To: design team
Subject: kick-off, monitoring robot for elder care homes

A care provider with several homes has few staff on at night. It wants a monitoring robot. An operator picks a room, the robot drives there along the lines and marks already on the floor, and the operator sees the room and talks with the resident. We will build five a year.

It drives at 0.3 m/s on indoor floors, over door sills 10 mm high with 1:2 bevels and up ramps of 5 degrees, where it must also stand with its power off. It turns on the spot inside a 600 mm circle, stands no higher than 850 mm and weighs at most 17 kg, since staff will carry it. It runs for 2 hours and recharges within 5. Nothing inside may exceed 24 V.

From its mark it must see across a mattress 450 mm high, anywhere from straight left to straight right, and in the dark. At its highest point it carries the homes' wireless sensor unit: 67 x 28 x 110 mm, 140 g, 5 V, with a 1/4-20 tripod socket underneath.

Residents are frail. If the robot touches a person or furniture, it must stop with no more than 30 N. It must never drive over a stair edge. Anyone must be able to stop it, and undoing that must not start it again. It must not tip over at a tilt of 15 degrees, nor under a hand resting on its shoulders with 50 N. Hair and fingers must stay out of moving parts.

The homes' caretakers have hex keys and screwdrivers, and must be able to change the battery with those.

We have our usual machine shop, sheet-metal shop and electronics bench. Outside suppliers cover casting, moulding, forming, gear cutting, printing in plastics and metal, springs and painting.

The designer's answer:

I start with the floor, because sills and ramps settle the layout. I allow 15 kg. On a 5 degree ramp that pulls back with 15 x 9.81 x sin 5 = 13 N. Starting at 0.3 m/s2 adds 4.5 N and rolling about 4 N, so each of two 125 mm wheels needs 22 x 0.0625 / 2 = 0.7 N m. I estimate 1.8 N m for the bevelled sill.

**Four points on an uneven floor**

Two driven wheels on one axle, 320 mm apart, let the robot turn on the spot. With a single caster in front it would fall backwards: the centre of mass is about 202 mm up and 24 mm ahead of the axle, so it goes at atan(24/202) = 7 degrees. It needs a second caster behind. If both are rigid, a front caster on a 10 mm sill lifts the tyres. The rollers touch 120 mm ahead and 160 mm behind the axle, so the tyres hang 10 x 160/280 = 5.7 mm in the air.

So the front caster is rigid and the rear one sprung. The sill asks 10 x 160/120 = 13.3 mm of it and the foot of the ramp 14 mm; I give it 19 mm. Its plate rises through a window in the chassis on two 6 mm pins in ball bushings. The spring is long and soft, 12 N at rest and 20 N fully in, so the tyres keep about 90 N. Lifting the front caster takes 152 x 0.024 + 12 x 0.16 = 5.6 N m, and a start up the ramp brings 3.6.

The battery helps here. Two hours at 35 W is 70 Wh, about half of a sealed 12 V, 12 Ah lead battery. A lithium pack 3 kg lighter would leave the centre of mass only about 10 mm ahead of the axle, and the ramp shifts it 18 mm back. I keep the 3.9 kg of lead and put it 84 mm ahead.

**Wheels that hold without power**

A spur gearmotor would need a brake on the ramp. A self-locking 90:1 worm doesn't. A 0.031 N m motor at 43 % efficiency gives 0.031 x 90 x 0.43 = 1.2 N m steadily, and about 3 N m at its current limit. At 46 rpm the wheel makes 0.30 m/s. The penalty is that the robot can't be pushed by hand.

A jaw coupling rated at 5 N m joins gearbox and axle, so the gearbox bearings don't carry the wheel. The axle is 10 mm stainless 303 in two 6000 bearings. Half the robot on one wheel, 76 N at 23 mm from the outer bearing's middle, bends it to 18 MPa. A milled 6061 block holds both bearings in one bore and hangs under the chassis, placed by a round dowel and a diamond pin.

**A frame inside, a smooth skin outside**

The shell could carry the load, but then nobody could reach the wiring with it off. I use a 4.76 mm 5052 chassis, four 20 x 20 profile posts and a neck plate, with a bent deck between the posts for the computer and power board. The plates are laser-cut, and their threaded and fitted holes are finished by drilling, tapping and reaming.

The shells are sintered PA12 with walls of 2.5 to 3 mm, filled and painted. Five a year don't justify moulds, and sintering needs no draft. It does limit size: the skirt is split at the axle and each half lies across the printer's diagonal. The joints round the skirt and the hatch have 0.6 mm gaps. The bumper, battery drawer and brackets are the same nylon, dyed black, with threaded inserts for the machine screws and pilot holes for the small self-tapping screws of sensors and switches.

**What touches people**

A rubber switching edge all round would be simplest, but it is 15 mm thick. Stopping 15 kg from 0.3 m/s in 20 mm takes 15 x 0.09 / 2 / 0.02 = 34 N. So the front gets a bumper that slides 25 mm on two rods. Two light springs hold it with 5 N at rest and 25 N fully in. They give about 13 N of the 34 on average and the tyres the rest. Two microswitches are held pressed at rest, so a broken lead also stops the robot. The nose plate, with the marking sensor, rides on the bumper, since it stands furthest forward. In reverse the robot drives at only 0.1 m/s, and there the rubber edge will do: stopping in 5 of its 15 mm takes 15 x 0.01 / 2 / 0.005 = 15 N.

Eight infrared sensors look down outside all the wheels. By my layout they meet an edge at least 62 mm before a driven wheel or a trailing caster does, and a stop needs about 35 mm. Infrared and ultrasonic range sensors slow the robot beforehand.

The stop button sits on the rear shoulder. Its axis points at the floor midway between the tyres, so a push on it doesn't rock the robot back. It opens the drive supply through a relay and clears a latch. Only a fresh command from the operator sets the latch again.

**Looking left and right**

Turning the whole robot to see a bed would take it off its line, so the head pans 90 degrees each way. A servo on the axis would block the cables. I set it 60 mm aside and drive a hollow spindle through 72:48 acetal gears, which gives 1.5 x 1.5 x 0.9 = 2.0 N m at stall. Turning the 1.1 kg head needs under 0.1 N m, and seal and cables take some more. Two thin 35 x 47 x 7 bearings leave a 30 mm passage for four leads: camera, lamp, microphone and sensor unit. Pins stop the head at 95 degrees, and a 6 mm felt ring fills most of the 7 mm neck gap.

The camera looks through one smoked eye and an infrared lamp shines through the other, each in its own black tube so that no light crosses inside the head.

**Leads, assembly, battery**

Motor and floor-sensor leads stay low and come up through grommets in the chassis to the control board. The leads that reach this board from above run down the rear posts in clips. Outlets of unlike supplies have unlike plugs.

The drives are built on the bench and bolted under the chassis. Posts, casters, bumper, boards, deck and neck follow, and most of the wiring is done while the frame is open. The body then drops over it, then come collar, head and skirt halves, and last the battery drawer and the hatch. For a new battery the caretaker takes out four hatch screws, pulls the hatch's two plugs and the battery's, takes out two drawer screws and slides the drawer out. Two more screws free the strap over the battery. An outside mains unit plugs into the hatch, so only 12 to 15 V enters.

**Check against the brief**

- Five a year: met; no piece needs a mould.
- Speed: met; 0.30 m/s asks 46 rpm, and at rated load the motor gives 4500 / 90 = 50.
- Ramp: met, 0.7 N m against 1.2, and the worms hold it.
- Sill: torque met, 1.8 against 3 N m. From a standstill the tyres need a friction of about 0.5, so a wet or waxed floor must be crossed on the move. To be tested; if the tyres slip there, they need a grippier tread.
- Turning circle: met, 508 of 600 mm over the bumper.
- Height: met, 730 of 850 mm with the sensor unit.
- Mass: met as drawn, about 15.5 of 17 kg by my tally, which the scales must confirm. Carrying is missed: there are no handles, and a dropped robot can break toes. Two grips must be fixed to the frame, above the centre of mass so that the robot hangs upright. How they come out through the shell and its cushions without catching on people or furniture has to be worked out; 1.5 kg is left for all additions, and whether they keep to it has to be checked.
- Running time: met, 70 Wh of 144 x 0.8 x 0.8 = 92, allowing for the quick discharge and for age. Recharging should take about 4 hours; to be tested.
- Voltage: met, 15 of 24 V at most.
- View: the lens is 518 mm up and pans 90 degrees each way, so met, though it looks across the bed at a shallow angle. The view over thick bedding and the night picture are to be tested.
- Talking: a microphone on the head and two 2 W loudspeakers are drawn; how well operator and resident understand each other is to be tested.
- Contact under 30 N: the front springs reach 25 N, but the first knock and the rear edge are to be tested. Missed on the flanks and above the bumper, where a push shows only in the motor current. These surfaces, head and sensor unit included, need switching cushions that stop both wheels in either direction; facing forward, 15 mm is too thin, and the thickness has to be worked out. The operator must then still be able to back the robot off slowly the way it came, since its worms would keep a person pinned.
- Lines and marks: a sensor board under the belly follows the line, and the sensor in the nose reads the marks. To be tested on the homes' floors.
- Stair edges: to be tested.
- Stop and restart: releasing the button starts nothing, so that is met. A stop by anyone is missed: the button is only about 400 mm up, too low for a resident who can't bend down. A second one must stand at an upright resident's hand height, below the sensor unit's top, and like the first be pushed down toward the floor between the tyres. The centre of mass lies only 77 mm inside the line from front caster to tyre, so a level push 700 mm up tips the robot at 152 x 0.077 / 0.7 = 17 N; a hasty, slanting push is to be tested.
- Tilt: met by estimate, atan(77/202) = 21 degrees, and with the front caster swivelled about 20 degrees in the worst direction, against 15.
- Hand on the shoulder: met, since it doesn't fall: at worst the hand is 90 mm outside the line from front caster to tyre, which makes 50 x 0.09 = 4.5 N m against 152 x 0.077 = 11.7. But 50 N at the back rocks it 7 to 9 degrees, depending on which way the rear caster points, until that caster reaches its stop. A frail resident leaning on it could fall, so the rear caster's slide must lock whenever the wheels stop, even without power.
- Hair and fingers: caps cover the axle bearings, and 1 mm stays open at the neck. To be tested. Missed at the bumper, where the 28 mm between each pad and the skirt close to 3 when it is pushed in, and under the skirt, which ends 30 mm above the floor and lets fingers reach the tyres. Soft bellows must close the first gap and brushes the second.
- Battery change: met with hex keys.
- Sensor unit: met; it stands on the crown on a tripod screw, with a 5 V lead.

Some screws clamp nylon directly. It creeps, so they should be checked at service.

The model below still lacks the grips, cushions, second button, caster lock and finger guards. All five hold up its release, since people can get hurt without them. Their weight also shifts the centre of mass, so tilt and the start up the ramp must be worked out again with them in place.

design.py (build123d, millimetres) builds the pieces and their assembly, and ends with product, the parts list, where each made piece names the folder of its shop programs. Its other words: bodies: what moves as one, the first standing still; joins: how the copies of a body hold; joints: a tree, each at 0 in the pose drawn; stops: copies that meet at the end of a range; couples: gears, screws, belts and cables; followers: pushed along until they touch; rolls: how it runs on the floor; springs: their two ends; cables: drawn only; order: each copy with the way it comes from, and how far; show: about six seconds of the product at work; along: threaded on before the wire is fixed; in_place: wound, tied or threaded where it sits; yearly: how many are made in a year; spec: the ratings, loads, sizes and flows of such a product; drives: what moves each axis; tolerances: datums, sizes and fits that matter, by piece. Part 1 of 4:

FILE: design.py
"""Watch-over robot for care homes: two driven wheels, two casters, a panning head, printed shells on an aluminium frame."""

import math
from functools import cache

from build123d import *


X, Y, Z = Vector(1, 0, 0), Vector(0, 1, 0), Vector(0, 0, 1)
SIDES = (1, -1)
PITCH = {3: 0.5, 4: 0.7, 5: 0.8}
CLEAR = {3: 3.4, 4: 4.5, 5: 5.5}
INSERT_LENGTH = {3: 6, 4: 8, 5: 10}

# Shells
WALL, SHELL_GAP = 3, 0.6
SKIRT_Z, SKIRT_SIDE, SKIRT_NOSE, SKIRT_CORNER, CORNER_ANGLE, PLAN_FULLNESS = 30, 201, 206, 220, 53, 24
# angle from the nose, height of the knee, length of its round, height at which the flare meets the barrel
SKIRT_ROWS = [(0, 99, 7, 122), (15, 99, 7, 122), (28, 97, 10, 124), (40, 86, 18, 128), (53, 80, 20, 136), (65, 82, 20, 147), (78, 86, 20, 158), (90, 88, 20, 162)]
ARCH = [(78, 20), (79, 31), (85, 46), (98, 59), (132, 66)]
ARCH_END = -63
PRINT_TURN = 45  # skirt halves and bumper are drawn as they lie across the printer's diagonal
NOTCH_W, NOTCH_TOP, NOTCH_R, NOTCH_R_Z = 110, 54, 30, 65
SKIRT_BOSSES = [(s * x, y) for s in SIDES for x, y in ((112, -160), (180, -70))]
BARREL_Z, BARREL_R, CREASE_Z, CREASE_R, CREASE_ROUND = 124, 182, 360, 185, 15
NECK_Z, NECK_R, SHOULDER_ROUND = 421, 136, 260
# angle from the chest, height of the collar's seam
SEAM = [(0, 274), (10, 277), (21, 290), (32, 316), (42, 352), (50, 372), (59, 387), (69, 398), (90, 405), (180, 405)]
SEAM_CENTRE_Z, BEAD_D, BEAD_SUNK, SEAM_LAP = 285, 4, 1.3, 5.5
COLLAR_BORE = 192
POD_Z, POD_TOP, POD_R, POD_SEAT, POD_SEAT_T, POD_SEAT_D, POD_SCREW = 300, 201, 82, 178, 7, 74, 31
POD_WALL, POD_LAND = 2.5, 1.2  # the rim ends in an upright land, since a feather edge doesn't sinter
# Each speaker stands close behind its pod's grille, in a short duct: 640 mm2 of holes on 20 cm3 of air pass speech to over 4 kHz
SPEAKER_LIFT, GRILLE_HOLE, GRILLE_PITCH, GRILLE_RINGS, DUCT_BORE, DUCT_WALL = 6, 3, 4, 5, 45, 2
HATCH_W, HATCH_Z, HATCH_H, HATCH_R = 200, 243, 214, 15  # the battery passes through it
HATCH_SCREWS = [(s * 86, HATCH_Z + t * 93) for s in SIDES for t in SIDES]
HATCH_HOLE, HATCH_BOSS, HATCH_POCKET = 4.8, 12.2, 13  # ISO 273 coarse; screws and bosses have 0.8 of room for the scatter of two printed shells
HATCH_SEAT, PANEL_Y, PANEL_Z, PANEL_W, PANEL_H, PANEL_PITCH = 153, 174, 312, 90, 44, 22
XLR_D, XLR_FLANGE_T, XLR_DEPTH, XLR_SCREWS = 24, 2, 24, [(s * 9.5, -s * 12) for s in SIDES]  # XLR socket in a D-size cut-out
BUTTON_AT, BUTTON_BOSS, BUTTON_HOLE = (0, 172, 393), 38, 22.3  # 22 mm panel hole, IEC 60947-5-1
WHIP_ANGLE, WHIP_Z, WHIP_D, WHIP_L, WHIP_TIP_R = 222, 390, 9, 28, 4  # a short straight stub behind the head, inside the skirt's outline
WHIP_SEAT_T, SMA_D, SMA_PITCH, SMA_NUT, SMA_OUT = 6, 6.35, 0.706, 2, 7  # RP-SMA bulkhead socket, 1/4-36
HEAD_R, HEAD_Z, HEAD_RIM = 134, 493, 428
EYE_X, EYE_Z, EYE_W, EYE_H, EYE_SLANT, EYE_SEAT, EYE_T = 49, 521, 41, 64, 38, 122, 2
EYE_MOUTH = (44, 72, -4)  # the socket widens toward its lower, outer end
MIC_ANGLE, MIC_D, MIC_L, MIC_THREAD, MIC_BORE = 28, 10, 42, 11, 4
BOX_W, BOX_D, BOX_H, BOX_Z, BOX_FLOOR, BOX_PLUG_Z, BOX_LEAD = 67, 28, 110, 620, 6, 684, (44, 42)
FELT_D, FELT_W, FELT_T = 266, 11, 6

# Chassis and frame
CHASSIS_Z, CHASSIS_T = 85, 4.76
CHASSIS_TOP = CHASSIS_Z + CHASSIS_T
CHASSIS_END, CHASSIS_HORN = 177, 196
CHASSIS_OUTLINE = [(62, CHASSIS_END), (78, CHASSIS_HORN), (88, CHASSIS_HORN), (125, 182), (189, 80), (189, 63), (144, 63)]
CABLE_HOLE, GROMMET_D, GROMMET_BORE, REAR_CABLE_HOLES = (0, 16), 36, 30, [(s * 102, 122) for s in SIDES]
BUSH_D, BUSH_BORE, SMALL_BUSH_D, SMALL_BUSH_BORE = 16, 11, 9, 6  # each grommet passes a plug of its leads
POST, POST_L, POST_X, POST_Y, POST_SLOT, POST_LIP, POST_CORE, POST_THREAD = 20, 278, 100, 90, 6.2, 1.8, 8, 14
POSTS = [(s * POST_X, t * POST_Y) for s in SIDES for t in SIDES]
POST_DOWEL_D, POST_DOWELS = 6, [(x + math.copysign((POST - POST_LIP) / 2, x), y) for x, y in POSTS]  # each stands in its post's outer slot
DECK_TOP, DECK_T, DECK_BEND, DECK_W, DECK_DROP, DECK_EAR, DECK_SCREW_DROP = 278, 3.04, 3.2, 176, 29, 9, 19
DECK_GAP, DECK_EDGE = 136, 96  # the battery passes between the flanges
CLIP_Z, CLIP_OUT, CLIP_D = 200, 17, 15
NECK_PLATE_Z, NECK_PLATE_T, NECK_PLATE_BORE = CHASSIS_TOP + POST_L, CHASSIS_T, 43
NECK_PLATE_TOP = NECK_PLATE_Z + NECK_PLATE_T
NECK_PLATE_OUTLINE = [(115, -106), (141, -47), (141, 47), (115, 106), (61, 134)]
LUG_R, LUG_T, LUG_ANGLES = 132, 6, (76, 104, 158, 202, 256, 284)
COLLAR_BOSSES, COLLAR_FOOT = [(s * 76, t * 76) for s in SIDES for t in SIDES], 6

# The battery's drawer, which slides out through the hatch
BATTERY_L, BATTERY_W, BATTERY_H, BATTERY_Y, BATTERY_PLAY, TERMINAL_H = 151, 98, 95, -84, 2, 7
RAIL_IN, RAIL_OUT, RAIL_END, RAIL_LEG, RAIL_LEGS, RAIL_SCREW_X, RAIL_FOOT, RAIL_LEDGE, RAIL_LIP = 63.5, 76, 146, 12, (-140, 0, 140), 83, 7.5, 7, 4.5
TRAY_Z, TRAY_T, TRAY_HALF, TRAY_PLAY, TRAY_H, TRAY_BACK_T, TRAY_BACK_H, TRAY_SCREW = 144, 4, 68, 0.5, 16, 5, 44, (70, 14)
STRAP_W, STRAP_T, STRAP_SCREW, HOOD_W, HOOD_CLEAR, PAD_T, PAD_SQUEEZE = 24, 8, 56, 88, 2, 10, 3
BATTERY_Z = TRAY_Z + TRAY_T
STRAP_Z = BATTERY_Z + BATTERY_H + PAD_T - PAD_SQUEEZE
PILLAR_D, PILLAR_L, PILLAR_THREAD, PILLAR_GRIP = 12, STRAP_Z - TRAY_Z - TRAY_H, 10, 8
HOLDER_AT, HOLDER_OUT, HOLDER_L, HOLDER_LUG = (-18, 40), 14, 36, 3

# Wheel drives, as distances from the robot's middle along the axle
WHEEL_D, WHEEL_W, TRACK, RIM_D, HUB_L = 125, 24, 320, 101, 18
AXLE_Z = WHEEL_D / 2
BLOCK_AT, BLOCK_L, BLOCK_W, BLOCK_H, BLOCK_BORE = 83, 60, 50, 2 * (CHASSIS_Z - AXLE_Z), 23
BLOCK_SCREWS = [(s * 18, z) for s in SIDES for z in (21, 50)]
BLOCK_DOWELS, DOWEL_D, DOWEL_DEPTH, DOWEL_SLIP = [(s * 18, 35.5) for s in SIDES], 4, 8, 0.03
# A round dowel places each block and a diamond pin squares it. They take up about 0.08 in the holes' distance; the chassis is reamed through a bushed jig
DIAMOND_HEAD, DIAMOND_LAND, DIAMOND_FLANK, DIAMOND_SHANK, DIAMOND_GRIP, CHASSIS_POSITION, BLOCK_POSITION = 4, 0.8, 30, 5, 0.02, 0.08, 0.03
DIAMOND_COLLAR, DIAMOND_RECESS = (6, 1.8), (6.5, 2)  # the collar lies captive in the block, under the chassis
FLANGE_T, FLANGE_SPIGOT, FLANGE_CORNER, FLANGE_RECESS = 7, 2, 2, (8.5, 3)
FLANGE_SCREWS, FLANGE_SCREW_AT, FLANGE_SCREW_ROOM = [(s * 19.5, 0) for s in SIDES], 29, 7.5
MOTOR_AT, MOTOR_D, MOTOR_L, ENCODER_L, MOTOR_BOSS, MOTOR_SHAFT = BLOCK_AT - FLANGE_T, 36, 57, 12, 12, 8
GEARBOX_X, GEARBOX_H, GEARBOX_T, MOTOR_SCREWS = (-20, 38), 40, 38, [(x, t * 14) for x in (-11, 31) for t in SIDES]
FLANGE_X, FLANGE_H = (1 - BLOCK_W / 2, GEARBOX_X[1]), BLOCK_H - 1
COUPLING_AT, COUPLING_D, COUPLING_L, COUPLING_SCREW, SHAFT_FLAT = 86, 20, 25, 5.5, 0.5
AXLE_D, BEARING_D, BEARING_W, SPACER_D, SPACER_L = 10, 26, 8, 14, 10  # ball bearing 6000
BEARING_AT = (115, 115 + BEARING_W + SPACER_L)
SEAT_DEPTH = BLOCK_AT + BLOCK_L - BEARING_AT[0]
HUB_AT = BEARING_AT[1] + BEARING_W + SPACER_L
STUB_D, STUB_L, AXLE_COLLAR, AXLE_THREAD, AXLE_FLAT_L = 8, 13, 3, 12, 10
AXLE_L = HUB_AT + HUB_L - 0.5 - BEARING_AT[0]
KEY_W, KEY_L, KEY_DEPTH, KEY_AT = 3, 14, 1.8, HUB_AT + 8.5  # parallel key DIN 6885 A
CAP_D, CAP_T, CAP_PCD, CAP_BORE, CAP_RELIEF = 44, 3, 35, 15, 21
END_PLAY, BEARING_GRIP = 0.1, 0.01
CAP_SPIGOT = SEAT_DEPTH - 2 * BEARING_W - SPACER_L - END_PLAY
SLIP, GRIP, LEAD_IN = 0.05, 0.04, 0.5

# Casters
CASTER_Y, CASTER_H, CASTER_PLATE, CASTER_PLATE_T, CASTER_HOLES, CASTER_TRAIL, ROLLER_D = 140, 66, 50, 2, 38, 20, 50
CARRIER_L, GUIDE_X, GUIDE_D, GUIDE_PLAY, LIFT_GUIDE_L = 88, 36, 6, 0.3, 60
BUSHING_D, BUSHING_L, BUSHING_LIP = 12, 19, 3  # linear ball bushing LM6UU
CARRIER_TOP = CASTER_H + CHASSIS_T
CARRIER_W, CARRIER_CORNER, CARRIER_ROOM = CASTER_PLATE + 2, 8, 1
LIFT = CHASSIS_TOP - CARRIER_TOP  # the carrier rises through the chassis to the tower; the front caster on a 10 mm sill takes 13.3 of it, the foot of a 5 degree ramp 13.9
TOWER_L, TOWER_W, TOWER_FOOT, TOWER_SCREW, TOWER_POCKET = 122, 22, 7.5, 54, 17.6
# 0.41 N/mm, 12 to 20 N: long and soft, so that the tyres keep about 90 of the robot's 152 N on the sill and at the foot of the ramp, and push the front caster up a 1:2 bevel at a friction of 0.25.
# It takes 5.5 N m to lift the front caster, against 3.6 for a start up the ramp, and over 4 bring it down again from any point of the travel
LIFT_SPRING = dict(wire=1.1, outer=16, active_coils=11, free_length=75, fitted_length=46)

# Bumper: it stands proud of the skirt by its travel, and a stop from 0.3 m/s takes 20 of that
BUMPER_Z, BUMPER_T, BUMPER_TRAVEL, BUMPER_GAP, BUMPER_LAP, BUMPER_ROUND = 27, 4, 25, 3, 12, 3
LIP_Z, LIP_T, LIP_PROUD = 23, 5, 20
# Its guides
BEAM_Y, BEAM_T, BEAM_H, BEAM_HALF, ROD_X, ROD_Z, ROD_L, ROD_PLAY, ROD_BOSS = -74, 8, 16, 140, 70, 52, 120, 1, 14
ROD_SEAT = BEAM_Y + BEAM_T + ROD_PLAY - ROD_L
SLIDE_W, SLIDE_L, SLIDE_SCREWS, SWITCH_Z, SWITCH_SET, SWITCH_PITCH, SWITCH_W = 20, BEAM_Y - ROD_SEAT - BUMPER_TRAVEL, (-22, -80), 70, 9, 9.5, 6.4
SWITCH_X, WEB_T, WEB_LEAD = ROD_X - SLIDE_W / 2 - SWITCH_W / 2, 4, (125, -94)
WEB_NOTCH = 4  # the webs step forward at the beam's ends, and stay 4 clear of the tyres when pushed right in
PLUNGER_H, PLUNGER_TRAVEL, TRIP_L = 8, 0.9, 16  # two set screws hold the switches pressed, and a knock lets them go
BUMPER_SPRING = dict(wire=0.8, outer=9.5, active_coils=14, free_length=52.5, fitted_length=46)  # the two give 5 N at rest and 25 N at the end
SLEEVE_L = BEAM_Y - ROD_SEAT - BUSHING_LIP - 2 * BUSHING_L - BUMPER_SPRING["fitted_length"]
SWING_AT, SWING_R, SWING_TOP_R = (0, -CASTER_Y - BUMPER_TRAVEL), 48, 35  # room for the front caster to swivel with the bumper pushed in

# Nose fitting and sensors. Plate and bar ride on the bumper; the block behind them is fixed
NOSE_BLOCK_W, NOSE_BLOCK_T, NOSE_FOOT, NOSE_SCREW_X, NOSE_SCREW_Y, NOSE_DOOR = 72, 11, 8, 29, -160, (-21, 13)
NOSE_BACK = -CHASSIS_END
NOSE_PLATE_W, NOSE_PLATE_L, NOSE_PLATE_T, NOSE_PLATE_TOP = 104, 28, 3.04, 50
NOSE_PLATE_Z, NOSE_PLATE_HOLES = NOSE_PLATE_TOP - NOSE_PLATE_T, [(s * 47, y) for s in SIDES for y in (-190, -200)]
BAR_X, BAR_Y, BAR_W, BAR_L, BAR_H, BAR_SLOT, BAR_SLOT_L, BAR_SLOT_H, BAR_GROOVE = -8, -191, 22, 49, 26, 10, 31, 14, (21, 2, 1)
BAR_SCREWS, BAR_LEAD, MARK_SCREW, MARK_H = [(s * 6, -13.5) for s in SIDES], (-23, 6.35, 8), -35, 10
SENSOR_HOLES, SENSOR_EAR, SENSOR_DEPTH = 37, 1.5, 13.5  # Sharp GP2Y0A distance sensors
NOSE_SENSOR_Z, CORNER_SENSOR_Z, CORNER_SENSOR_R = 84, 36.5, 215
CORNER_PLUG_W, CORNER_PLUG_ROOM = 14, (-16, 8)  # a slot in the web over each corner sensor's socket, long enough to fit the sensor with its plug on
# Two floor sensors at each corner, with the angle of their long side. They stand outside all four wheels: ahead or astern, one meets an edge
# of any slant 62 or more before a trailing caster or a driven wheel does, and a stop from 0.3 m/s takes 35
CLIFF_SENSORS = [(s * x, t * y, 90 - 90 * t - s * t * angle) for t in (-1, 1) for s in SIDES for x, y, angle in ((104, 182, 20), (163, 98, 58))]
SONAR_Z, SONAR_SET, SONAR_D, SONAR_BOARD, SONAR_SCREWS = 75, 13, 16, 22, [(s * 8, s * 8) for s in SIDES]  # in the rear skirt
# One more looks ahead and up from each pad. Their 60 degree cones fill the lane from 200 ahead, and hold a bed frame or seat 450 high until it is 340 away
FRONT_SONAR_AT, FRONT_SONAR_TILT, SONAR_CONE, SONAR_POCKET = (112, -209, 37.5), 20, 60, 24
EDGE_ANGLE, EDGE_Z, EDGE_H, EDGE_T, EDGE_LEAD_ANGLE, EDGE_HOLE = 60, 32, 20, 15, 165, 8  # the switching edge round the rear skirt

# Neck, as heights above the neck plate
SPINDLE_D, SPINDLE_BORE, NECK_BEARING_D, NECK_BEARING_W, NECK_SPACER_L = 35, 30, 47, 7, 16  # ball bearing 6807
NECK_STACK = 2 * NECK_BEARING_W + NECK_SPACER_L
HOUSING_D, HOUSING_H, HOUSING_PCD, HOUSING_THREAD = 70, 33, 58, 10
SPINDLE_TAIL, SPINDLE_SHOULDER, SPINDLE_FLANGE_D, SPINDLE_FLANGE_T, SPINDLE_PCD, SPINDLE_TOP = 4.5, 38, 52, 6, 43, 54
RELIEF_D, RELIEF_Z = 34.6, (NECK_BEARING_W + 1, NECK_BEARING_W + NECK_SPACER_L - 1)  # between the spindle's two seats
CLIP_GROOVE_D, CLIP_GROOVE_W = 33, 1.6  # groove to DIN 471, shaft 35
STOP_R, STOP_ANGLE, STOP_LUG_DEPTH = 30, 103, 9
MODULE, GEAR_TEETH, PINION_TEETH, GEAR_W, GEAR_AT, BACKLASH = 1, 72, 48, 8, 41, 0.12
GEAR_Z, SERVO_X = NECK_PLATE_TOP + GEAR_AT, MODULE * (GEAR_TEETH + PINION_TEETH) / 2
HORN_PCD, HORN_BOSS, HORN_T = 14, 8, 4.5
SERVO_Y, SERVO_L, SERVO_W, SERVO_EAR_Z, SERVO_HOLES, CRADLE_FOOT, CRADLE_SCREWS = 10, 40, 20, 26, (48, 10), 5, 72
BOOT_W, BOOT_L, BOOT_H, BOOT_Z, BOOT_SLOT = 6, 4, 4, 6.5, (2.5, 12)  # the servo's lead leaves its short end, under the ear
SERVO_LEAD = (SERVO_X + 26, -23)
HUB_T, RIB_H, BASE_RIM_H, HEAD_SCREW_Z, HEAD_SCREW_R, HEAD_SCREW_ANGLES = 11, 18, 16, 437, 130, (112, 157, 203, 248)
CAMERA_X, CAMERA_Y, CAMERA_Z, CAMERA_HOLES = 45, -77, 518, 28
SHADE_BORE, SHADE_WALL, UPRIGHT_W, UPRIGHT_T = 27, 2, 38, 4  # a black tube from the camera, and one from the lamp, to its eye
SEAL_D, SEAL_BORE, SEAL_T, SEAL_SQUEEZE = 37, 30, 4, 1.2
INLINE_X, INLINE_Y, INLINE_Z, INLINE_D, INLINE_L = 12, 62, 455, 8, 26

# Boards and computer. Plugs: kind and place on the board; the outlets of unlike supplies have unlike plugs
BOARD_T, BOARD_LIFT, BOARD_CORNER = 1.6, 6, 2
PLUG_PITCH, PLUG_H, PIN_HOLE = {"XT30": 5, "XT60": 7.2, "VH": 3.96, "XH": 2.5, "PH": 2}, {"XT30": 20, "XT60": 26, "VH": 16.5, "XH": 11, "PH": 8}, {"XT30": 1.8, "XT60": 4.5, "VH": 1.7}
CONTROL_SIZE, CONTROL_AT, CONTROL_HOLES = (160, 84), (0, 84, CHASSIS_TOP + BOARD_LIFT), [(x, t * 37) for x in (-75, 75) for t in SIDES] + [(0, t * 23) for t in SIDES]
CONTROL_PLUGS = {"drives": ("XT30", -63, 35), "logic": ("XH10", -42, 36), "left rear flank": ("XH3", -22, 36), "left rear cliff": ("XH3", -10.5, 36), "right rear cliff": ("XH3", 10.5, 36),
                 "right rear flank": ("XH3", 22, 36), "computer": ("PH4", 42, 36), "servo": ("VH3", 55, 35), "lamp": ("PH2", 65.5, 36), "rear range": ("XH3", -12, 26), "edge": ("XH2", 12, 26),
                 "left front flank": ("XH3", -35, -26), "left front cliff": ("XH3", -23.5, -26), "left front range": ("XH4", -11.2, -26),
                 "right front range": ("XH4", 11.2, -26), "right front cliff": ("XH3", 23.5, -26), "right front flank": ("XH3", 35, -26),
                 "left motor": ("XH8", -58, -36), "left range": ("XH3", -40, -36), "left bumper": ("XH2", -29, -36), "nose range": ("XH3", -16, -36), "line": ("XH5", 0, -36),
                 "marking": ("PH3", 16, -36), "right bumper": ("XH2", 29, -36), "right range": ("XH3", 40, -36), "right motor": ("XH8", 58, -36)}
POWER_SIZE, POWER_AT, POWER_HOLES = (168, 76), (0, 57, DECK_TOP + BOARD_LIFT), [(x, t * 32) for x in (-78, 0, 78) for t in SIDES]
POWER_PLUGS = {"battery": ("XT60", -63, 29), "switch": ("VH2", -18, 30), "charge": ("XH9", 24, 32), "stop": ("PH5", 46, 32), "left speaker": ("PH2", 58, 32), "right speaker": ("PH2", 67, 32),
               "drives": ("XT30", -70, -10), "logic": ("XH10", -19, -32), "computer": ("XH6", 27, -32), "top box": ("XH3", 44, -32), "sound": ("PH3", 56, -32)}
LINE_SIZE, LINE_LIFT, LINE_HOLES = (96, 19), 60, [(s * 43, 0) for s in SIDES]
LINE_AT = (0, -83, CHASSIS_Z - LINE_LIFT - BOARD_T)  # in the shade under the belly, behind bumper and front caster
LINE_PLUGS = {"control": ("XH5", 0, -3)}
LAMP_SIZE, LAMP_HOLES = (36, 36), [(s * CAMERA_HOLES / 2, s * CAMERA_HOLES / 2) for s in SIDES]
PC_SIZE, PC_AT, PC_HOLES, PC_PORT_Z = (100, 110, 38), (0, -40, DECK_TOP), [(s * 40, t * 45) for s in SIDES for t in SIDES], 16
# The computer's sockets face the open side of the frame: each with its plug and its place along that face. The aerial's is on the other side
PC_PORTS = {"microphone": ("Jack plug", -38), "sound": ("Jack plug", -26), "supply": ("Supply plug", -11), "camera": ("USB plug", 10), "control": ("USB plug", 32)}
PC_PLUG_L = {"USB plug": 35, "Supply plug": 28, "Jack plug": 25, "Aerial plug": 19}
USB_SHELL, JACK_PIN, SUPPLY_PIN = (12, 4.5, 9), (3.5, 14), (5.5, 9.5)  # USB type A; 3.5 mm jack, IEC 60603-11; DC plug 5.5 x 2.5, IEC 60130-10


# ---- Tools for laying out ----

def polar(r, angle, z=0):
    """A point at an angle from the front, counter-clockwise from above."""
    return Vector(r * math.sin(math.radians(angle)), -r * math.cos(math.radians(angle)), z)


def circle(pcd, start=45, count=4):
    return [(pcd / 2 * math.cos(a), pcd / 2 * math.sin(a)) for a in (math.radians(start + k * 360 / count) for k in range(count))]


def square(w, h=None):
    return [(s * w / 2, t * (h or w) / 2) for s in SIDES for t in SIDES]


def aim(at, way, across=None):
    """A place whose z points along way."""
    return Plane(Vector(at), x_dir=across, z_dir=Vector(way)).location


def between(rows, x):
    """The values at x on smooth curves through the rows, level at both ends."""
    k = max(i for i in range(len(rows) - 1) if rows[i][0] <= x)
    a, b = rows[k], rows[k + 1]
    h, t = b[0] - a[0], (x - a[0]) / (b[0] - a[0])

    def slope(i, c):
        if i in (0, len(rows) - 1):
            return 0
        p, q = ((rows[j + 1][c] - rows[j][c]) / (rows[j + 1][0] - rows[j][0]) for j in (i - 1, i))
        return 2 * p * q / (p + q) if p * q > 0 else 0
    return [(1 + 2 * t) * (1 - t) ** 2 * a[c] + t * (1 - t) ** 2 * h * slope(k, c) + t * t * (3 - 2 * t) * b[c] + t * t * (t - 1) * h * slope(k + 1, c) for c in range(1, len(a))]


def turned(*profile):
    """A round body from its half section (radius, z)."""
    with BuildPart() as body:
        with BuildSketch(Plane.XZ):
            Polygon(*profile, align=None)
        revolve(axis=Axis.Z)
    return body.part


def rod(d, z0, z1, bore=0):
    return turned((bore / 2, z0), (d / 2, z0), (d / 2, z1), (bore / 2, z1))


def brick(xs, ys, zs):
    (x0, x1), (y0, y1), (z0, z1) = sorted(xs), sorted(ys), sorted(zs)
    return Solid.make_box(x1 - x0, y1 - y0, z1 - z0, Plane((x0, y0, z0)))


def pilot_depth(d, depth):
    return depth + 3 * PITCH[d]


@cache
def tapped(d, depth):
    """A blind tapped hole, down from its mouth, with the pilot and the drill's point."""
    r, end = (d - PITCH[d]) / 2, pilot_depth(d, depth)
    return turned((0, 0), (d / 2, 0), (d / 2, -depth), (r, -depth), (r, -end), (0, -end - 0.6 * r))


@cache
def insert_hole(d):
    """The seat of a heat-set insert, with room below it for the screw's tip."""
    r, end = (d + 1) / 2, INSERT_LENGTH[d]
    return turned((0, 0), (r, 0), (r, -end), (d / 2 + 0.25, -end), (d / 2 + 0.25, -end - 2), (0, -end - 2))


@cache
def reamed(d, depth):
    """A blind dowel hole, down from its mouth, with the pilot and the drill's point."""
    r = d / 2 - 0.1
    return turned((0, 0), (d / 2, 0), (d / 2, -depth), (r, -depth), (r, -depth - 1), (0, -depth - 1 - 0.6 * r))


def bent(points, t, r):
    """The section of a sheet of thickness t along a middle line, with inside radius r."""
    with BuildSketch() as section:
        with BuildLine():
            FilletPolyline(*points, radius=r + t / 2)
        trace(line_width=t)
    return section.sketch


# ---- Shells ----

def plan_radius(angle):
    """The skirt from above: an octagon with flowing corners."""
    faces = ((0, SKIRT_NOSE), (CORNER_ANGLE, SKIRT_CORNER), (90, SKIRT_SIDE), (-CORNER_ANGLE, SKIRT_CORNER), (180 - CORNER_ANGLE, SKIRT_CORNER))
    return sum((max(math.cos(math.radians(abs(angle) - a)), 0) / d) ** PLAN_FULLNESS for a, d in faces) ** (-1 / PLAN_FULLNESS)


@cache
def shoulder_centre():
    a, b = Vector(CREASE_R, CREASE_Z), Vector(NECK_R, NECK_Z)
    return (a + b) / 2 + Z.cross(b - a).normalized() * math.sqrt(SHOULDER_ROUND ** 2 - (b - a).length ** 2 / 4)


def skin_radius(z, depth=0):
    """The barrel's and shoulder's radius at a height, so deep under the skin."""
    barrel = BARREL_R + (CREASE_R - BARREL_R) * (z - BARREL_Z) / (CREASE_Z - BARREL_Z) - depth
    centre = shoulder_centre()
    return min(barrel, centre.X + math.sqrt((SHOULDER_ROUND - depth) ** 2 - (z - centre.Y) ** 2)) if z > CREASE_Z - 10 else barrel


def skirt_section(angle):
    """The skirt's wall in an upright cut: straight up, round the knee, along the flare, and blended into the barrel."""
    knee_z, round_l, top_z = between(SKIRT_ROWS, abs(angle))
    out, rim = plan_radius(angle), skin_radius(top_z) + SHELL_GAP
    knee, top = Vector(out, knee_z), Vector(rim + WALL, top_z)
    way = (top - knee).normalized()
    inward, flare = Z.cross(way) * WALL, knee + way * round_l
    inner_knee = Vector(out - WALL, knee_z + WALL * way.X / (1 + way.Y))
    with BuildLine() as section:
        Line((out, SKIRT_Z), (out, knee_z - round_l))
        Bezier((out, knee_z - round_l), knee, flare)
        Bezier(flare, top - way * 4, top, (rim + 1, top_z + 4))
        Polyline((rim + 1, top_z + 4), (rim, top_z + 4), (rim, top_z - 3), flare + inward)
        Bezier(flare + inward, inner_knee, (out - WALL, knee_z - round_l))
        Polyline((out - WALL, knee_z - round_l), (out - WALL, SKIRT_Z), (out, SKIRT_Z))
    return Plane((0, 0, 0), x_dir=polar(1, angle), z_dir=polar(1, angle).cross(Z)) * section.wire()


@cache
def half_skirt():
    """Half the skirt with its bosses. The skirt is parted at the axle to fit the printer"""
    with BuildPart() as half:
        add(Solid.make_loft([skirt_section(a) for a in range(-90, 91, 5)]))
        add(brick((-250, 250), (-SHELL_GAP / 2, 10), (0, 200)), mode=Mode.SUBTRACT)
        for place in SKIRT_BOSSES:
            boss = (Pos(*place) * rod(11, CHASSIS_TOP, 180)).cut(half.part)
            add(boss.solids().sort_by(Axis.Z)[0])
        with Locations([aim((x, y, CHASSIS_TOP), -Z) for x, y in SKIRT_BOSSES]):
            add(insert_hole(4), mode=Mode.SUBTRACT)
    return half.part


def arches(less, end):
    """The room under both front corners, from ahead back to end."""
    edge = [(x + less, z - less) for x, z in ARCH]
    with BuildPart() as room:
        with BuildSketch(Plane.XZ.offset(-end)):
            with BuildLine():
                Spline(*edge, tangents=((0, 1), (1, 0)))
                Polyline(edge[-1], (230, edge[-1][1]), (230, edge[0][1]), edge[0])
            make_face()
            mirror(about=Plane.YZ)
        extrude(amount=200)
    return room.part


def on_diagonal(shape):
    with BuildPart() as piece:
        add(shape.rotate(Axis.Z, PRINT_TURN))
    return piece.part


@cache
def make_front_skirt():
    with BuildPart() as skirt:
        add(half_skirt())
        add(arches(0, ARCH_END), mode=Mode.SUBTRACT)
        with BuildSketch(Plane.XZ.offset(SKIRT_NOSE - 15)):
            with Locations((0, NOTCH_TOP / 2)):
                Rectangle(NOTCH_W, NOTCH_TOP)
            with Locations((0, NOTCH_R_Z / 2)):
                Rectangle(2 * NOTCH_R, NOTCH_R_Z)
            with Locations((0, NOTCH_R_Z)):
                Circle(NOTCH_R)
        extrude(amount=30, mode=Mode.SUBTRACT)
    return on_diagonal(skirt.part)


SONAR = aim((0, SKIRT_NOSE - SONAR_SET, SONAR_Z), Y, X)
EDGE_LEAD = aim(polar(plan_radius(180 - EDGE_LEAD_ANGLE), EDGE_LEAD_ANGLE, EDGE_Z + EDGE_H / 2), Y, X)


@cache
def make_rear_skirt():
    """The front half's shape without its cut-outs, with a seat for the rear range sensor and a hole for the switching edge's lead"""
    sonar, lead_hole = (Rot(0, 0, 180) * place for place in (SONAR, EDGE_LEAD))
    with BuildPart() as skirt:
        add(half_skirt())
        for spot in SONAR_SCREWS:
            add(sonar * Pos(*spot) * rod(7, 0, SONAR_SET - 1))
            add(sonar * Pos(*spot) * rod(2.3, 0, SONAR_SET - 1.5), mode=Mode.SUBTRACT)
        add([sonar * rod(SONAR_D + 0.6, 0, 20), lead_hole * rod(EDGE_HOLE, -10, 5)], mode=Mode.SUBTRACT)
    return on_diagonal(skirt.part)


@cache
def trunk(depth=0, top=NECK_Z):
    """All that lies more than depth under the skin of barrel and shoulder."""
    low, high = BARREL_Z - (depth != 0), top - depth
    centre, crease = shoulder_centre(), CREASE_Z
    while skin_radius(crease, depth) < skin_radius(crease - 0.05, depth):
        crease -= 0.05
    corner = (skin_radius(crease, depth), crease)
    with BuildPart() as body:
        with BuildSketch(Plane.XZ) as section:
            with BuildLine():
                Polyline((skin_radius(high, depth), high), (0, high), (0, low), (skin_radius(low, depth), low), corner)
                RadiusArc(corner, (skin_radius(high, depth), high), -(SHOULDER_ROUND - depth))
            make_face()
            fillet(section.vertices().sort_by(Axis.X)[-1], CREASE_ROUND - depth)
        revolve(axis=Axis.Z)
    return body.part.rotate(Axis.Z, 90)


def seam_point(angle, depth=0):
    z = between(SEAM, abs((angle + 180) % 360 - 180))[0]
    return polar(skin_radius(z, depth), angle, z)


@cache
def above_seam(shift):
    """The funnel that holds the collar; its side crosses the skin so far above the seam."""
    centre, rays, angles = Vector(0, 0, SEAM_CENTRE_Z), [], range(-180, 180, 6)
    for a in angles:
        ray = seam_point(a, BEAD_SUNK) - centre
        rays.append(ray + ray.cross(seam_point(a + 3) - seam_point(a - 3)).normalized() * shift)
    rings = [[polar(20, a, SEAM_CENTRE_Z - 10) for a in angles], [centre + r * 0.8 for r in rays], [centre + r * 1.15 for r in rays], [polar(240, a, 480) for a in angles]]
    return Solid.make_loft([Wire([Edge.make_spline(ring, periodic=True, parameters=list(range(len(ring) + 1)))]) for ring in rings], ruled=True)


def hatch_room(grow):
    with BuildPart() as room:
        with BuildSketch(Plane.XZ.offset(-120)):
            with Locations((0, HATCH_Z)):
                RectangleRounded(HATCH_W + 2 * grow, HATCH_H + 2 * grow, HATCH_R + grow)
        extrude(amount=-80)
    return room.part


def pod_places():
    return [aim((s * POD_SEAT, 0, POD_Z), s * X, s * Y) for s in SIDES]


def whip_place():
    """On the left shoulder behind the head, square to the skin"""
    centre, r = shoulder_centre(), skin_radius(WHIP_Z)
    way = polar(r - centre.X, WHIP_ANGLE, WHIP_Z - centre.Y).normalized()
    return aim(polar(r, WHIP_ANGLE, WHIP_Z) + way, way)


SPEAKER_W, SPEAKER_HOLES, SPEAKER_BASKET, SPEAKER_T = 50, square(42), 46, 3
BUTTON = aim(BUTTON_AT, BUTTON_AT, X)  # it faces up, and a push on it goes down through the driven wheels


@cache
def make_body():
    with BuildPart() as body:
        add(trunk())
        add(trunk(WALL), mode=Mode.SUBTRACT)
        # The lap that backs the collar's edge and the bead
        add((trunk(2) - trunk(2 * WALL)) & above_seam(-8))
        add(above_seam(-BEAD_D / 2) - trunk(BEAD_SUNK + BEAD_D / 2), mode=Mode.SUBTRACT)
        add(above_seam(SEAM_LAP), mode=Mode.SUBTRACT)
        # Lugs that rest on the neck plate
        for angle in LUG_ANGLES:
            with BuildPart(mode=Mode.PRIVATE) as lug:
                add(brick((-9, 9), (8 - LUG_R, -CREASE_R), (NECK_PLATE_TOP, NECK_PLATE_TOP + LUG_T)))
                with BuildSketch(Plane.YZ):
                    Polygon((-CREASE_R, NECK_PLATE_TOP + 1), (-LUG_R - 8, NECK_PLATE_TOP + 1), (-LUG_R - 8, NECK_PLATE_TOP + LUG_T), (-LUG_R - 28, NECK_PLATE_TOP + 16), (-CREASE_R, NECK_PLATE_TOP + 16), align=None)
                extrude(amount=1.5, both=True)
                with Locations((0, -LUG_R, NECK_PLATE_TOP)):
                    Cylinder(CLEAR[4] / 2, 3 * LUG_T, mode=Mode.SUBTRACT)
            add(lug.part.rotate(Axis.Z, angle) & trunk(1))
        # Speaker seats under the pods
        for place in pod_places():
            add((place * rod(POD_SEAT_D + 2 * WALL, -POD_SEAT_T, 10)) & trunk(1))
            add(place * rod(POD_SEAT_D, 0, 20), mode=Mode.SUBTRACT)
            with BuildSketch(Plane(place)):
                RectangleRounded(SPEAKER_W + 2, SPEAKER_W + 2, 6)
            extrude(amount=SPEAKER_LIFT)
            for d, spots in ((SPEAKER_BASKET + 1, [(0, 0)]), (2.3, SPEAKER_HOLES), (CLEAR[3], [(s * POD_SCREW, 0) for s in SIDES])):
                add([place * Pos(*spot) * rod(d, -20, SPEAKER_LIFT + 1) for spot in spots], mode=Mode.SUBTRACT)
        # The hatch's opening, with a rebate and four bosses
        add((trunk(2) - trunk(2 * WALL)) & hatch_room(6))
        add(hatch_room(SHELL_GAP) - trunk(WALL + 0.3), mode=Mode.SUBTRACT)
        add(hatch_room(-6), mode=Mode.SUBTRACT)
        for x, z in HATCH_SCREWS:
            add(brick((x - math.copysign(7, x), x + math.copysign(14, x)), (HATCH_SEAT - 12, HATCH_SEAT + 15), (z - 8, z + 8)) & trunk(WALL + 1))
            add(aim((x, HATCH_SEAT, z), Y) * rod(HATCH_POCKET, 0, 20), mode=Mode.SUBTRACT)
            add(aim((x, HATCH_SEAT, z), Y) * insert_hole(4), mode=Mode.SUBTRACT)
        # The stop button's boss on the rear shoulder
        add(BUTTON * rod(BUTTON_BOSS, -35, 0) - trunk(1))
        add(BUTTON * rod(BUTTON_BOSS, -WALL - 2, 0))
        add([BUTTON * rod(BUTTON_BOSS - 2 * WALL, -30, -WALL), BUTTON * rod(BUTTON_HOLE, -30, 5)], mode=Mode.SUBTRACT)
        add(whip_place() * rod(16, -WHIP_SEAT_T, 0))
        add(whip_place() * rod(6.5, -10, 1), mode=Mode.SUBTRACT)
    return body.part


@cache
def make_collar():
    with BuildPart() as collar:
        add(trunk())
        add(trunk(WALL), mode=Mode.SUBTRACT)
        add(above_seam(BEAD_D / 2), mode=Mode.INTERSECT)
        add(rod(COLLAR_BORE, NECK_Z - 10, NECK_Z + 1), mode=Mode.SUBTRACT)
        # Screw wells down to the neck plate, hidden by the head
        with Locations(COLLAR_BOSSES):
            add(rod(15, NECK_PLATE_TOP, NECK_Z - 1))
            add(rod(10, NECK_PLATE_TOP + COLLAR_FOOT, NECK_Z + 1), mode=Mode.SUBTRACT)
            add(rod(CLEAR[4], NECK_PLATE_Z, NECK_Z), mode=Mode.SUBTRACT)
    return collar.part


@cache
def make_pod():
    """A dome that sits on the barrel; z points outward from the speaker's seat."""
    height = POD_TOP - POD_SEAT
    with BuildPart() as pod:
        with Locations((0, 0, height - POD_R)):
            Sphere(POD_R)
            Sphere(POD_R - POD_WALL, mode=Mode.SUBTRACT)
        split(bisect_by=Plane.XY.offset(-15))
        add(Pos(0, 0, POD_LAND) * pod_places()[0].inverse() * trunk(-0.1), mode=Mode.SUBTRACT)
        extrude(pod.faces().sort_by(SortBy.AREA)[0], amount=POD_LAND, dir=-Z)
        # Bosses, duct and grille
        for s in SIDES:
            add((Pos(s * POD_SCREW, 0) * rod(8, 0, height)) & (Pos(0, 0, height - POD_R) * Solid.make_sphere(POD_R - 1)))
            add(aim((s * POD_SCREW, 0, 0), -Z) * insert_hole(3), mode=Mode.SUBTRACT)
        add(rod(DUCT_BORE + 2 * DUCT_WALL, SPEAKER_LIFT + SPEAKER_T + 0.3, height - 5, DUCT_BORE))
        with Locations((0, 0), *[spot for k in range(1, GRILLE_RINGS + 1) for spot in circle(2 * k * GRILLE_PITCH, 0, 6 * k)]):
            add(rod(GRILLE_HOLE, 10, height + 1), mode=Mode.SUBTRACT)
    return pod.part


def hatch_place(x):
    return aim((x, PANEL_Y, PANEL_Z), Y, -X)


@cache
def make_hatch():
    """Rear hatch with vents and a sunk panel for main switch and charging socket"""
    with BuildPart() as hatch:
        add(trunk())
        add(trunk(WALL), mode=Mode.SUBTRACT)
        add(hatch_room(0), mode=Mode.INTERSECT)
        panel = Plane.XZ.offset(-PANEL_Y).shift_origin((0, PANEL_Y, PANEL_Z))
        with BuildSketch(panel.offset(WALL), mode=Mode.PRIVATE) as backing:
            RectangleRounded(PANEL_W + 2 * WALL, PANEL_H + 2 * WALL, 8 + WALL)
        add(extrude(backing.sketch, amount=-20, mode=Mode.PRIVATE) & trunk(1))
        with BuildSketch(panel):
            RectangleRounded(PANEL_W, PANEL_H, 8)
        extrude(amount=-20, mode=Mode.SUBTRACT)
        with Locations([hatch_place(PANEL_PITCH) * Pos(*spot) for spot in XLR_SCREWS]):
            add(rod(8, -10, 0))
            add(rod(2.3, -10, 0), mode=Mode.SUBTRACT)
        with BuildSketch(panel):
            with Locations((-PANEL_PITCH, 0)):
                Rectangle(19 - GRIP, 12.7)
            with Locations((PANEL_PITCH, 0)):
                Circle(XLR_D / 2 + 0.1)
            with Locations((0, HATCH_Z - PANEL_Z - 25)), GridLocations(52, 10, 2, 9):
                SlotOverall(44, 4)
        extrude(amount=20, both=True, mode=Mode.SUBTRACT)
        for x, z in HATCH_SCREWS:
            place = aim((x, HATCH_SEAT, z), Y)
            add((place * rod(HATCH_BOSS, 0, 20)) & trunk(1))
            add([place * rod(8.4, WALL, 20), place * rod(HATCH_HOLE, -1, 20)], mode=Mode.SUBTRACT)
    return hatch.part


def dome(depth):
    r = HEAD_R - depth
    with BuildPart() as body:
        with BuildSketch(Plane.YZ):
            with BuildLine():
                Polyline((0, HEAD_Z + r), (0, HEAD_RIM - (depth > 0)), (r, HEAD_RIM - (depth > 0)), (r, HEAD_Z))
                RadiusArc((r, HEAD_Z), (0, HEAD_Z + r), -r)
            make_face()
        revolve(axis=Axis.Z)
    return body.part


def eye_places():
    """At the floor of each eye's socket, with y along the oval."""
    rise = EYE_Z - HEAD_Z
    ways = [Vector(s * EYE_X, -math.sqrt(HEAD_R ** 2 - EYE_X ** 2 - rise ** 2), rise).normalized() for s in SIDES]
    return [aim(Z * HEAD_Z + way * EYE_SEAT, way, Z.cross(way)) * Rot(0, 0, s * EYE_SLANT) for s, way in zip(SIDES, ways)]


def oval(grow, z0, z1):
    with BuildPart() as body:
        with BuildSketch(Plane.XY.offset(z0)):
            Ellipse(EYE_W / 2 + grow, EYE_H / 2 + grow)
        extrude(amount=z1 - z0)
    return body.part


def eye_socket(grow):
    width, height, drop = EYE_MOUTH
    with BuildPart() as socket:
        with BuildSketch():
            Ellipse(EYE_W / 2 + grow, EYE_H / 2 + grow)
        with BuildSketch(Plane.XY.offset(HEAD_R - EYE_SEAT)):
            with Locations((0, drop)):
                Ellipse(width / 2 + grow, height / 2 + grow)
        loft()
    return socket.part


MIC_PLACE = Pos(0, 0, HEAD_Z) * Rot(MIC_ANGLE, 0, 0) * Pos(0, 0, HEAD_R - 0.3)
BOX_LEAD_WAY = Vector(*BOX_LEAD, math.sqrt(HEAD_R ** 2 - math.hypot(*BOX_LEAD) ** 2)).normalized()
BOX_GROMMET = aim(Z * HEAD_Z + BOX_LEAD_WAY * (HEAD_R - WALL), BOX_LEAD_WAY)


@cache
def make_head():
    with BuildPart() as head:
        add(dome(0))
        add(dome(WALL), mode=Mode.SUBTRACT)
        for place in eye_places():
            add((place * oval(5, -EYE_T, 20) + place * eye_socket(WALL)) & dome(1))
            add([place * eye_socket(0), place * oval(3.3, -5, 0)], mode=Mode.SUBTRACT)
        # The top box stands in a pocket, on a tripod screw
        add(brick((-BOX_W / 2 - WALL, BOX_W / 2 + WALL), (-BOX_D / 2 - WALL, BOX_D / 2 + WALL), (BOX_Z - BOX_FLOOR, BOX_Z + 20)) & dome(1))
        with BuildSketch(Plane.XY.offset(BOX_Z)):
            RectangleRounded(BOX_W + 0.6, BOX_D + 0.6, 6.3)
        extrude(amount=20, mode=Mode.SUBTRACT)
        add([rod(6.8, BOX_Z - 20, BOX_Z + 1), BOX_GROMMET * rod(SMALL_BUSH_D, -5, 8), BOX_GROMMET * rod(SMALL_BUSH_D + 4, -2, 0)], mode=Mode.SUBTRACT)
        add(MIC_PLACE * rod(18, -5, -1.5))
        add([MIC_PLACE * rod(8.4, -10, 1), MIC_PLACE * rod(MIC_D + 1, 0, 2)], mode=Mode.SUBTRACT)
        # Ledge and screw pads for the head base
        ledge = HEAD_RIM + BASE_RIM_H
        add(turned((HEAD_R - 7, ledge), (HEAD_R - 1, ledge), (HEAD_R - 1, ledge + 8), (HEAD_R - 7, ledge + 2)))
        for angle in HEAD_SCREW_ANGLES:
            place = aim(polar(HEAD_SCREW_R, angle, HEAD_SCREW_Z), polar(1, angle), Z)
            add(place * brick((HEAD_RIM + 1 - HEAD_SCREW_Z, ledge + 1 - HEAD_SCREW_Z), (-5, 5), (0, 2)))
            add([place * rod(CLEAR[4], -1, 6), place * rod(8.4, WALL, 6)], mode=Mode.SUBTRACT)
    return head.part


@cache
def make_eye():
    with BuildPart() as eye:
        with BuildSketch():
            Ellipse(EYE_W / 2 + 3, EYE_H / 2 + 3)
        extrude(amount=EYE_T)
    return eye.part


@cache
def make_eye_seal():
    """Black foam between a shade and its eye"""
    with BuildPart() as seal:
        with BuildSketch():
            Circle(SEAL_D / 2)
            Circle(SEAL_BORE / 2, mode=Mode.SUBTRACT)
        extrude(amount=SEAL_T)
    return seal.part


@cache
def make_felt_ring():
    with BuildPart() as ring:
        with BuildSketch():
            Circle(FELT_D / 2)
            Circle(FELT_D / 2 - FELT_W, mode=Mode.SUBTRACT)
        extrude(amount=FELT_T)
    return ring.part


def bumper_plan(inset, proud=BUMPER_TRAVEL):
    with BuildSketch() as plan:
        with BuildLine():
            edge = Spline([polar(plan_radius(a) - inset, a) - Y * proud for a in range(-90, 91, 5)])
            Line(edge @ 1, edge @ 0)
        make_face()
    return plan.sketch


def corner_sensor_places():
    return [aim(polar(CORNER_SENSOR_R, s * CORNER_ANGLE, CORNER_SENSOR_Z), polar(1, s * CORNER_ANGLE), polar(1, s * CORNER_ANGLE + 90)) for s in SIDES]


def front_sonar_places():
    x, y, z = FRONT_SONAR_AT
    return [Pos(s * x, y, z) * Rot(90 - FRONT_SONAR_TILT, 0, 0) * Rot(0, 0, 45 - 45 * s) for s in SIDES]


def cliff_places():
    return [Pos(x, y, CHASSIS_Z) * Rot(0, 0, angle) * Rot(180, 0, 0) for x, y, angle in CLIFF_SENSORS]

@cache
def make_bumper():
    """One bow: two hollow corner pads, and a lip under the skirt's legs with a chin for the nose plate."""
    beam_z, end, boss = (ROD_Z - BEAM_H / 2, ROD_Z + BEAM_H / 2), ARCH_END - BUMPER_GAP - BUMPER_TRAVEL, ROD_SEAT - ROD_BOSS
    lip, wide = -SKIRT_NOSE - LIP_PROUD, ARCH[0][0] + BUMPER_GAP + 2 * BUMPER_T
    block = lambda plan: extrude(Plane.XY.offset(BUMPER_Z) * plan, amount=CHASSIS_Z, dir=Z, mode=Mode.PRIVATE)
    with BuildPart() as bumper:
        # The pads, whose tops tuck in under the skirt's arches
        add(block(bumper_plan(0)) & arches(BUMPER_GAP, end))
        fillet([edge for edge in bumper.edges() if min(edge.bounding_box().size.X, edge.bounding_box().size.Y) > 10], BUMPER_ROUND)
        add([block(bumper_plan(BUMPER_T)) & arches(BUMPER_GAP + BUMPER_T, 0), block(bumper_plan(BUMPER_T + 1, -BUMPER_LAP))], mode=Mode.SUBTRACT)
        inside = block(bumper_plan(1))
        # Lip, chin, and the tie from the chin to both rods
        add([brick((-wide, wide), (lip, ROD_SEAT), (LIP_Z, LIP_Z + LIP_T)), brick((-wide, wide), (boss, ROD_SEAT), (LIP_Z, NOSE_PLATE_Z - 1))])
        with BuildSketch(Plane.YZ):
            Polygon((lip, LIP_Z), (ROD_SEAT, LIP_Z), (ROD_SEAT, NOSE_PLATE_Z), (ROD_SEAT - NOSE_PLATE_L, NOSE_PLATE_Z), (lip, LIP_Z + LIP_T), align=None)
        extrude(amount=NOSE_PLATE_W / 2, both=True)
        add(Pos(*SWING_AT) * rod(2 * SWING_R, 0, CHASSIS_Z), mode=Mode.SUBTRACT)
        with Locations([(x, y, NOSE_PLATE_Z) for x, y in NOSE_PLATE_HOLES]):
            add(insert_hole(3), mode=Mode.SUBTRACT)
        add(brick((-BEAM_HALF, BEAM_HALF), (BEAM_Y, BEAM_Y + BEAM_T), beam_z))
        for s, place in zip(SIDES, corner_sensor_places()):
            add(brick((s * (ROD_X - 8), s * wide), (boss, ROD_SEAT), (LIP_Z, beam_z[1])))
            add(brick((s * (SWITCH_X - 7), s * (SWITCH_X + 7)), (BEAM_Y, BEAM_Y + BEAM_T), (ROD_Z, SWITCH_Z + 7)))
            add(aim((s * SWITCH_X, BEAM_Y + BEAM_T, SWITCH_Z), Y) * insert_hole(4), mode=Mode.SUBTRACT)
            # A web carries a kick from the pad to the rod, with openings for a skirt screw and two plugs
            with BuildSketch(Plane.XY.offset(ROD_Z - WEB_T / 2), mode=Mode.PRIVATE) as web:
                edge = ROD_X + SLIDE_W / 2 + 2
                Polygon(*[(s * x, y) for x, y in ((edge, boss), (250, boss), (250, end), (BEAM_HALF + WEB_NOTCH, end), (BEAM_HALF, end + WEB_NOTCH), (BEAM_HALF, BEAM_Y + 1), (edge, BEAM_Y + 1))[::s]], align=None)
                with Locations([(s * x, y) for x, y in (WEB_LEAD, SKIRT_BOSSES[0])]):
                    Circle(6, mode=Mode.SUBTRACT)
            plug_room = place * brick((-CORNER_PLUG_W / 2, CORNER_PLUG_W / 2), (0, ROD_Z), CORNER_PLUG_ROOM)
            add((extrude(Plane.XY.offset(ROD_Z - WEB_T / 2) * web.sketch_local, amount=WEB_T, dir=Z, mode=Mode.PRIVATE) & inside) - plug_room)
            add(aim((s * ROD_X, ROD_SEAT, ROD_Z), Y) * insert_hole(5), mode=Mode.SUBTRACT)
            add(aim((s * ROD_X, BEAM_Y, ROD_Z), Y) * rod(GUIDE_D + GUIDE_PLAY, -1, 20), mode=Mode.SUBTRACT)
            for t in SIDES:
                add((place * Pos(t * SENSOR_HOLES / 2, 0) * rod(6.6, SENSOR_EAR, 30)) & inside)
                add(place * Pos(t * SENSOR_HOLES / 2, 0) * rod(2.3, 0, 11), mode=Mode.SUBTRACT)
            add(place * brick((-15, 15), (-4.7, 4.7), (0, 30)), mode=Mode.SUBTRACT)
        # The solid tip of each pad has a pocket, two pilot holes and a flared mouth for its front range sensor
        bore, flare = SONAR_D / 2 + 0.3, SONAR_SET * math.tan(math.radians(SONAR_CONE / 2))
        for place in front_sonar_places():
            add(place * brick((-SONAR_POCKET / 2, SONAR_POCKET / 2), (-SONAR_POCKET / 2, SONAR_POCKET / 2), (-15, 0)), mode=Mode.SUBTRACT)
            add(place * turned((0, -1), (bore + LEAD_IN, -1), (bore + LEAD_IN, 0), (bore, LEAD_IN), (bore, SONAR_SET + 3), (bore + flare, 2 * SONAR_SET + 3), (0, 2 * SONAR_SET + 3)), mode=Mode.SUBTRACT)
            add([place * Pos(*spot) * rod(2.3, -1, 9) for spot in SONAR_SCREWS], mode=Mode.SUBTRACT)
        # The floor sensors look down through the webs
        with BuildSketch([Plane(place) for place in cliff_places()[:4]]):
            RectangleRounded(34, 13, 3)
        extrude(amount=CHASSIS_Z - LIP_Z, mode=Mode.SUBTRACT)
    return on_diagonal(bumper.part)


# ---- Frame ----

def on_board(at, spots):
    return [(at[0] + x, at[1] + y) for x, y in spots]


def caster_holes(y):
    return on_board((0, y), square(CASTER_HOLES))


SENSOR_SCREWS = [(s * SENSOR_HOLES / 2, 0) for s in SIDES]
SKIRT_SCREWS = [(t * x, t * y) for t in SIDES for x, y in SKIRT_BOSSES]
DRIVE_SCREWS, DRIVE_DOWELS = ([(s * (BLOCK_AT + z), s * x) for s in SIDES for x, z in spots] for spots in (BLOCK_SCREWS, BLOCK_DOWELS))
SLIDE_HOLES = [(s * ROD_X, BEAM_Y + y) for s in SIDES for y in SLIDE_SCREWS]
STRAP_HOLES, NOSE_HOLES, TOWER_HOLES = ([(s * x, y) for s in SIDES] for x, y in ((STRAP_SCREW, BATTERY_Y), (NOSE_SCREW_X, NOSE_SCREW_Y), (TOWER_SCREW, CASTER_Y)))
RAIL_HOLES = [(s * RAIL_SCREW_X, y) for s in SIDES for y in RAIL_LEGS]
CHASSIS_TAPS = {3: on_board(CONTROL_AT, CONTROL_HOLES) + on_board(LINE_AT, LINE_HOLES) + [tuple((place * Pos(*spot)).position)[:2] for place in cliff_places() for spot in SENSOR_SCREWS],
                4: caster_holes(-CASTER_Y) + NOSE_HOLES + TOWER_HOLES + RAIL_HOLES}


def cut_round(holes):
    """Round faces for holes {diameter: places}, for the caller to add to a sketch or cut from it."""
    return [Pos(*spot) * Face(Wire.make_circle(d / 2)) for d, spots in holes.items() for spot in spots]


@cache
def make_chassis():
    half = CHASSIS_OUTLINE + [(x, -y) for x, y in CHASSIS_OUTLINE[::-1]]
    with BuildPart() as plate:
        with BuildSketch() as flat:
            Polygon(*half[::-1], *[(-x, y) for x, y in half], align=None)
            fillet(flat.vertices(), 6)
            add(cut_round({CLEAR[5]: POSTS + DRIVE_SCREWS, CLEAR[4]: SKIRT_SCREWS + SLIDE_HOLES, DOWEL_D + DOWEL_SLIP: DRIVE_DOWELS, POST_DOWEL_D: POST_DOWELS, GROMMET_D: [CABLE_HOLE],
                           BUSH_D: REAR_CABLE_HOLES}) + cut_round(CHASSIS_TAPS), mode=Mode.SUBTRACT)
            with Locations((0, CASTER_Y)):
                RectangleRounded(CARRIER_L + 2 * CARRIER_ROOM, CARRIER_W + 2 * CARRIER_ROOM, CARRIER_CORNER + CARRIER_ROOM, mode=Mode.SUBTRACT)
        extrude(amount=CHASSIS_T)
    return plate.part


def post_outline():
    """20 x 20 profile, slot 6: the corners of its section, counter-clockwise."""
    out, lip, core = POST / 2, POST / 2 - POST_LIP, POST_CORE / 2
    half = [(out, out - 1), (out, POST_SLOT / 2), (lip, POST_SLOT / 2), (lip, 5.5), (6.8, 5.5), (core, 2.7)]
    side = [(x, -y) for x, y in half] + half[::-1]
    return [point for c, s in ((1, 0), (0, 1), (-1, 0), (0, -1)) for point in [(c * x - s * y, s * x + c * y) for x, y in side]]


REST_PIN_AT = DECK_TOP - DECK_DROP - DOWEL_D / 2 - CHASSIS_TOP  # the deck's ears rest on a pin in each post


@cache
def make_post():
    with BuildPart() as post:
        with BuildSketch():
            Polygon(*post_outline(), align=None)
            Circle((5 - PITCH[5]) / 2, mode=Mode.SUBTRACT)
        extrude(amount=POST_L)
        add([rod(5, 0, POST_THREAD), rod(5, POST_L - POST_THREAD, POST_L), aim((0, 0, REST_PIN_AT), Y) * rod(DOWEL_D, -POST, POST)], mode=Mode.SUBTRACT)
    return post.part


DECK_HALF = POST_Y + POST / 2
DECK_TAPS = on_board(POWER_AT, POWER_HOLES)


@cache
def make_deck():
    """Its top face is z = 0; a flange with an ear hangs against each post."""
    y, z = DECK_HALF + DECK_T / 2, -DECK_T / 2
    with BuildPart() as deck:
        extrude(Plane.YZ * bent([(-y, -DECK_DROP), (-y, z), (y, z), (y, -DECK_DROP)], DECK_T, DECK_BEND), amount=DECK_W / 2, both=True)
        for s in SIDES:
            with BuildSketch(Plane.XZ.offset(s * y)):
                with Locations((0, -(DECK_DROP + DECK_EAR) / 2)):
                    RectangleRounded(2 * POST_X + POST, DECK_DROP - DECK_EAR, 3)
                add(cut_round({CLEAR[5]: [(t * POST_X, -DECK_SCREW_DROP) for t in SIDES]}), mode=Mode.SUBTRACT)
            extrude(amount=DECK_T / 2, both=True)
        add([brick((-DECK_GAP / 2, DECK_GAP / 2), (s * DECK_EDGE, s * 2 * y), (-2 * DECK_DROP, 1)) for s in SIDES], mode=Mode.SUBTRACT)
        with BuildSketch():
            add(cut_round({3: DECK_TAPS, CLEAR[3]: on_board(PC_AT, PC_HOLES)}))
        extrude(amount=-DECK_T, mode=Mode.SUBTRACT)
    return deck.part


LUG_HOLES = [tuple(polar(LUG_R, a))[:2] for a in LUG_ANGLES]
STOP_PINS = [tuple(polar(STOP_R, s * STOP_ANGLE))[:2] for s in SIDES]
CRADLE_HOLES = [(SERVO_X, SERVO_Y + s * CRADLE_SCREWS / 2) for s in SIDES]
NECK_PLATE_TAPS = LUG_HOLES + COLLAR_BOSSES + CRADLE_HOLES


@cache
def make_neck_plate():
    with BuildPart() as plate:
        with BuildSketch() as flat:
            Polygon(*NECK_PLATE_OUTLINE, *[(-x, y) for x, y in NECK_PLATE_OUTLINE[::-1]], align=None)
            fillet(flat.vertices(), 8)
            add(cut_round({NECK_PLATE_BORE: [(0, 0)], CLEAR[5]: POSTS, CLEAR[4]: circle(HOUSING_PCD), 4: NECK_PLATE_TAPS + STOP_PINS, BUSH_D: [SERVO_LEAD], 50: [(0, -72), (0, 84), (-85, 0)]}), mode=Mode.SUBTRACT)
        extrude(amount=NECK_PLATE_T)
    return plate.part
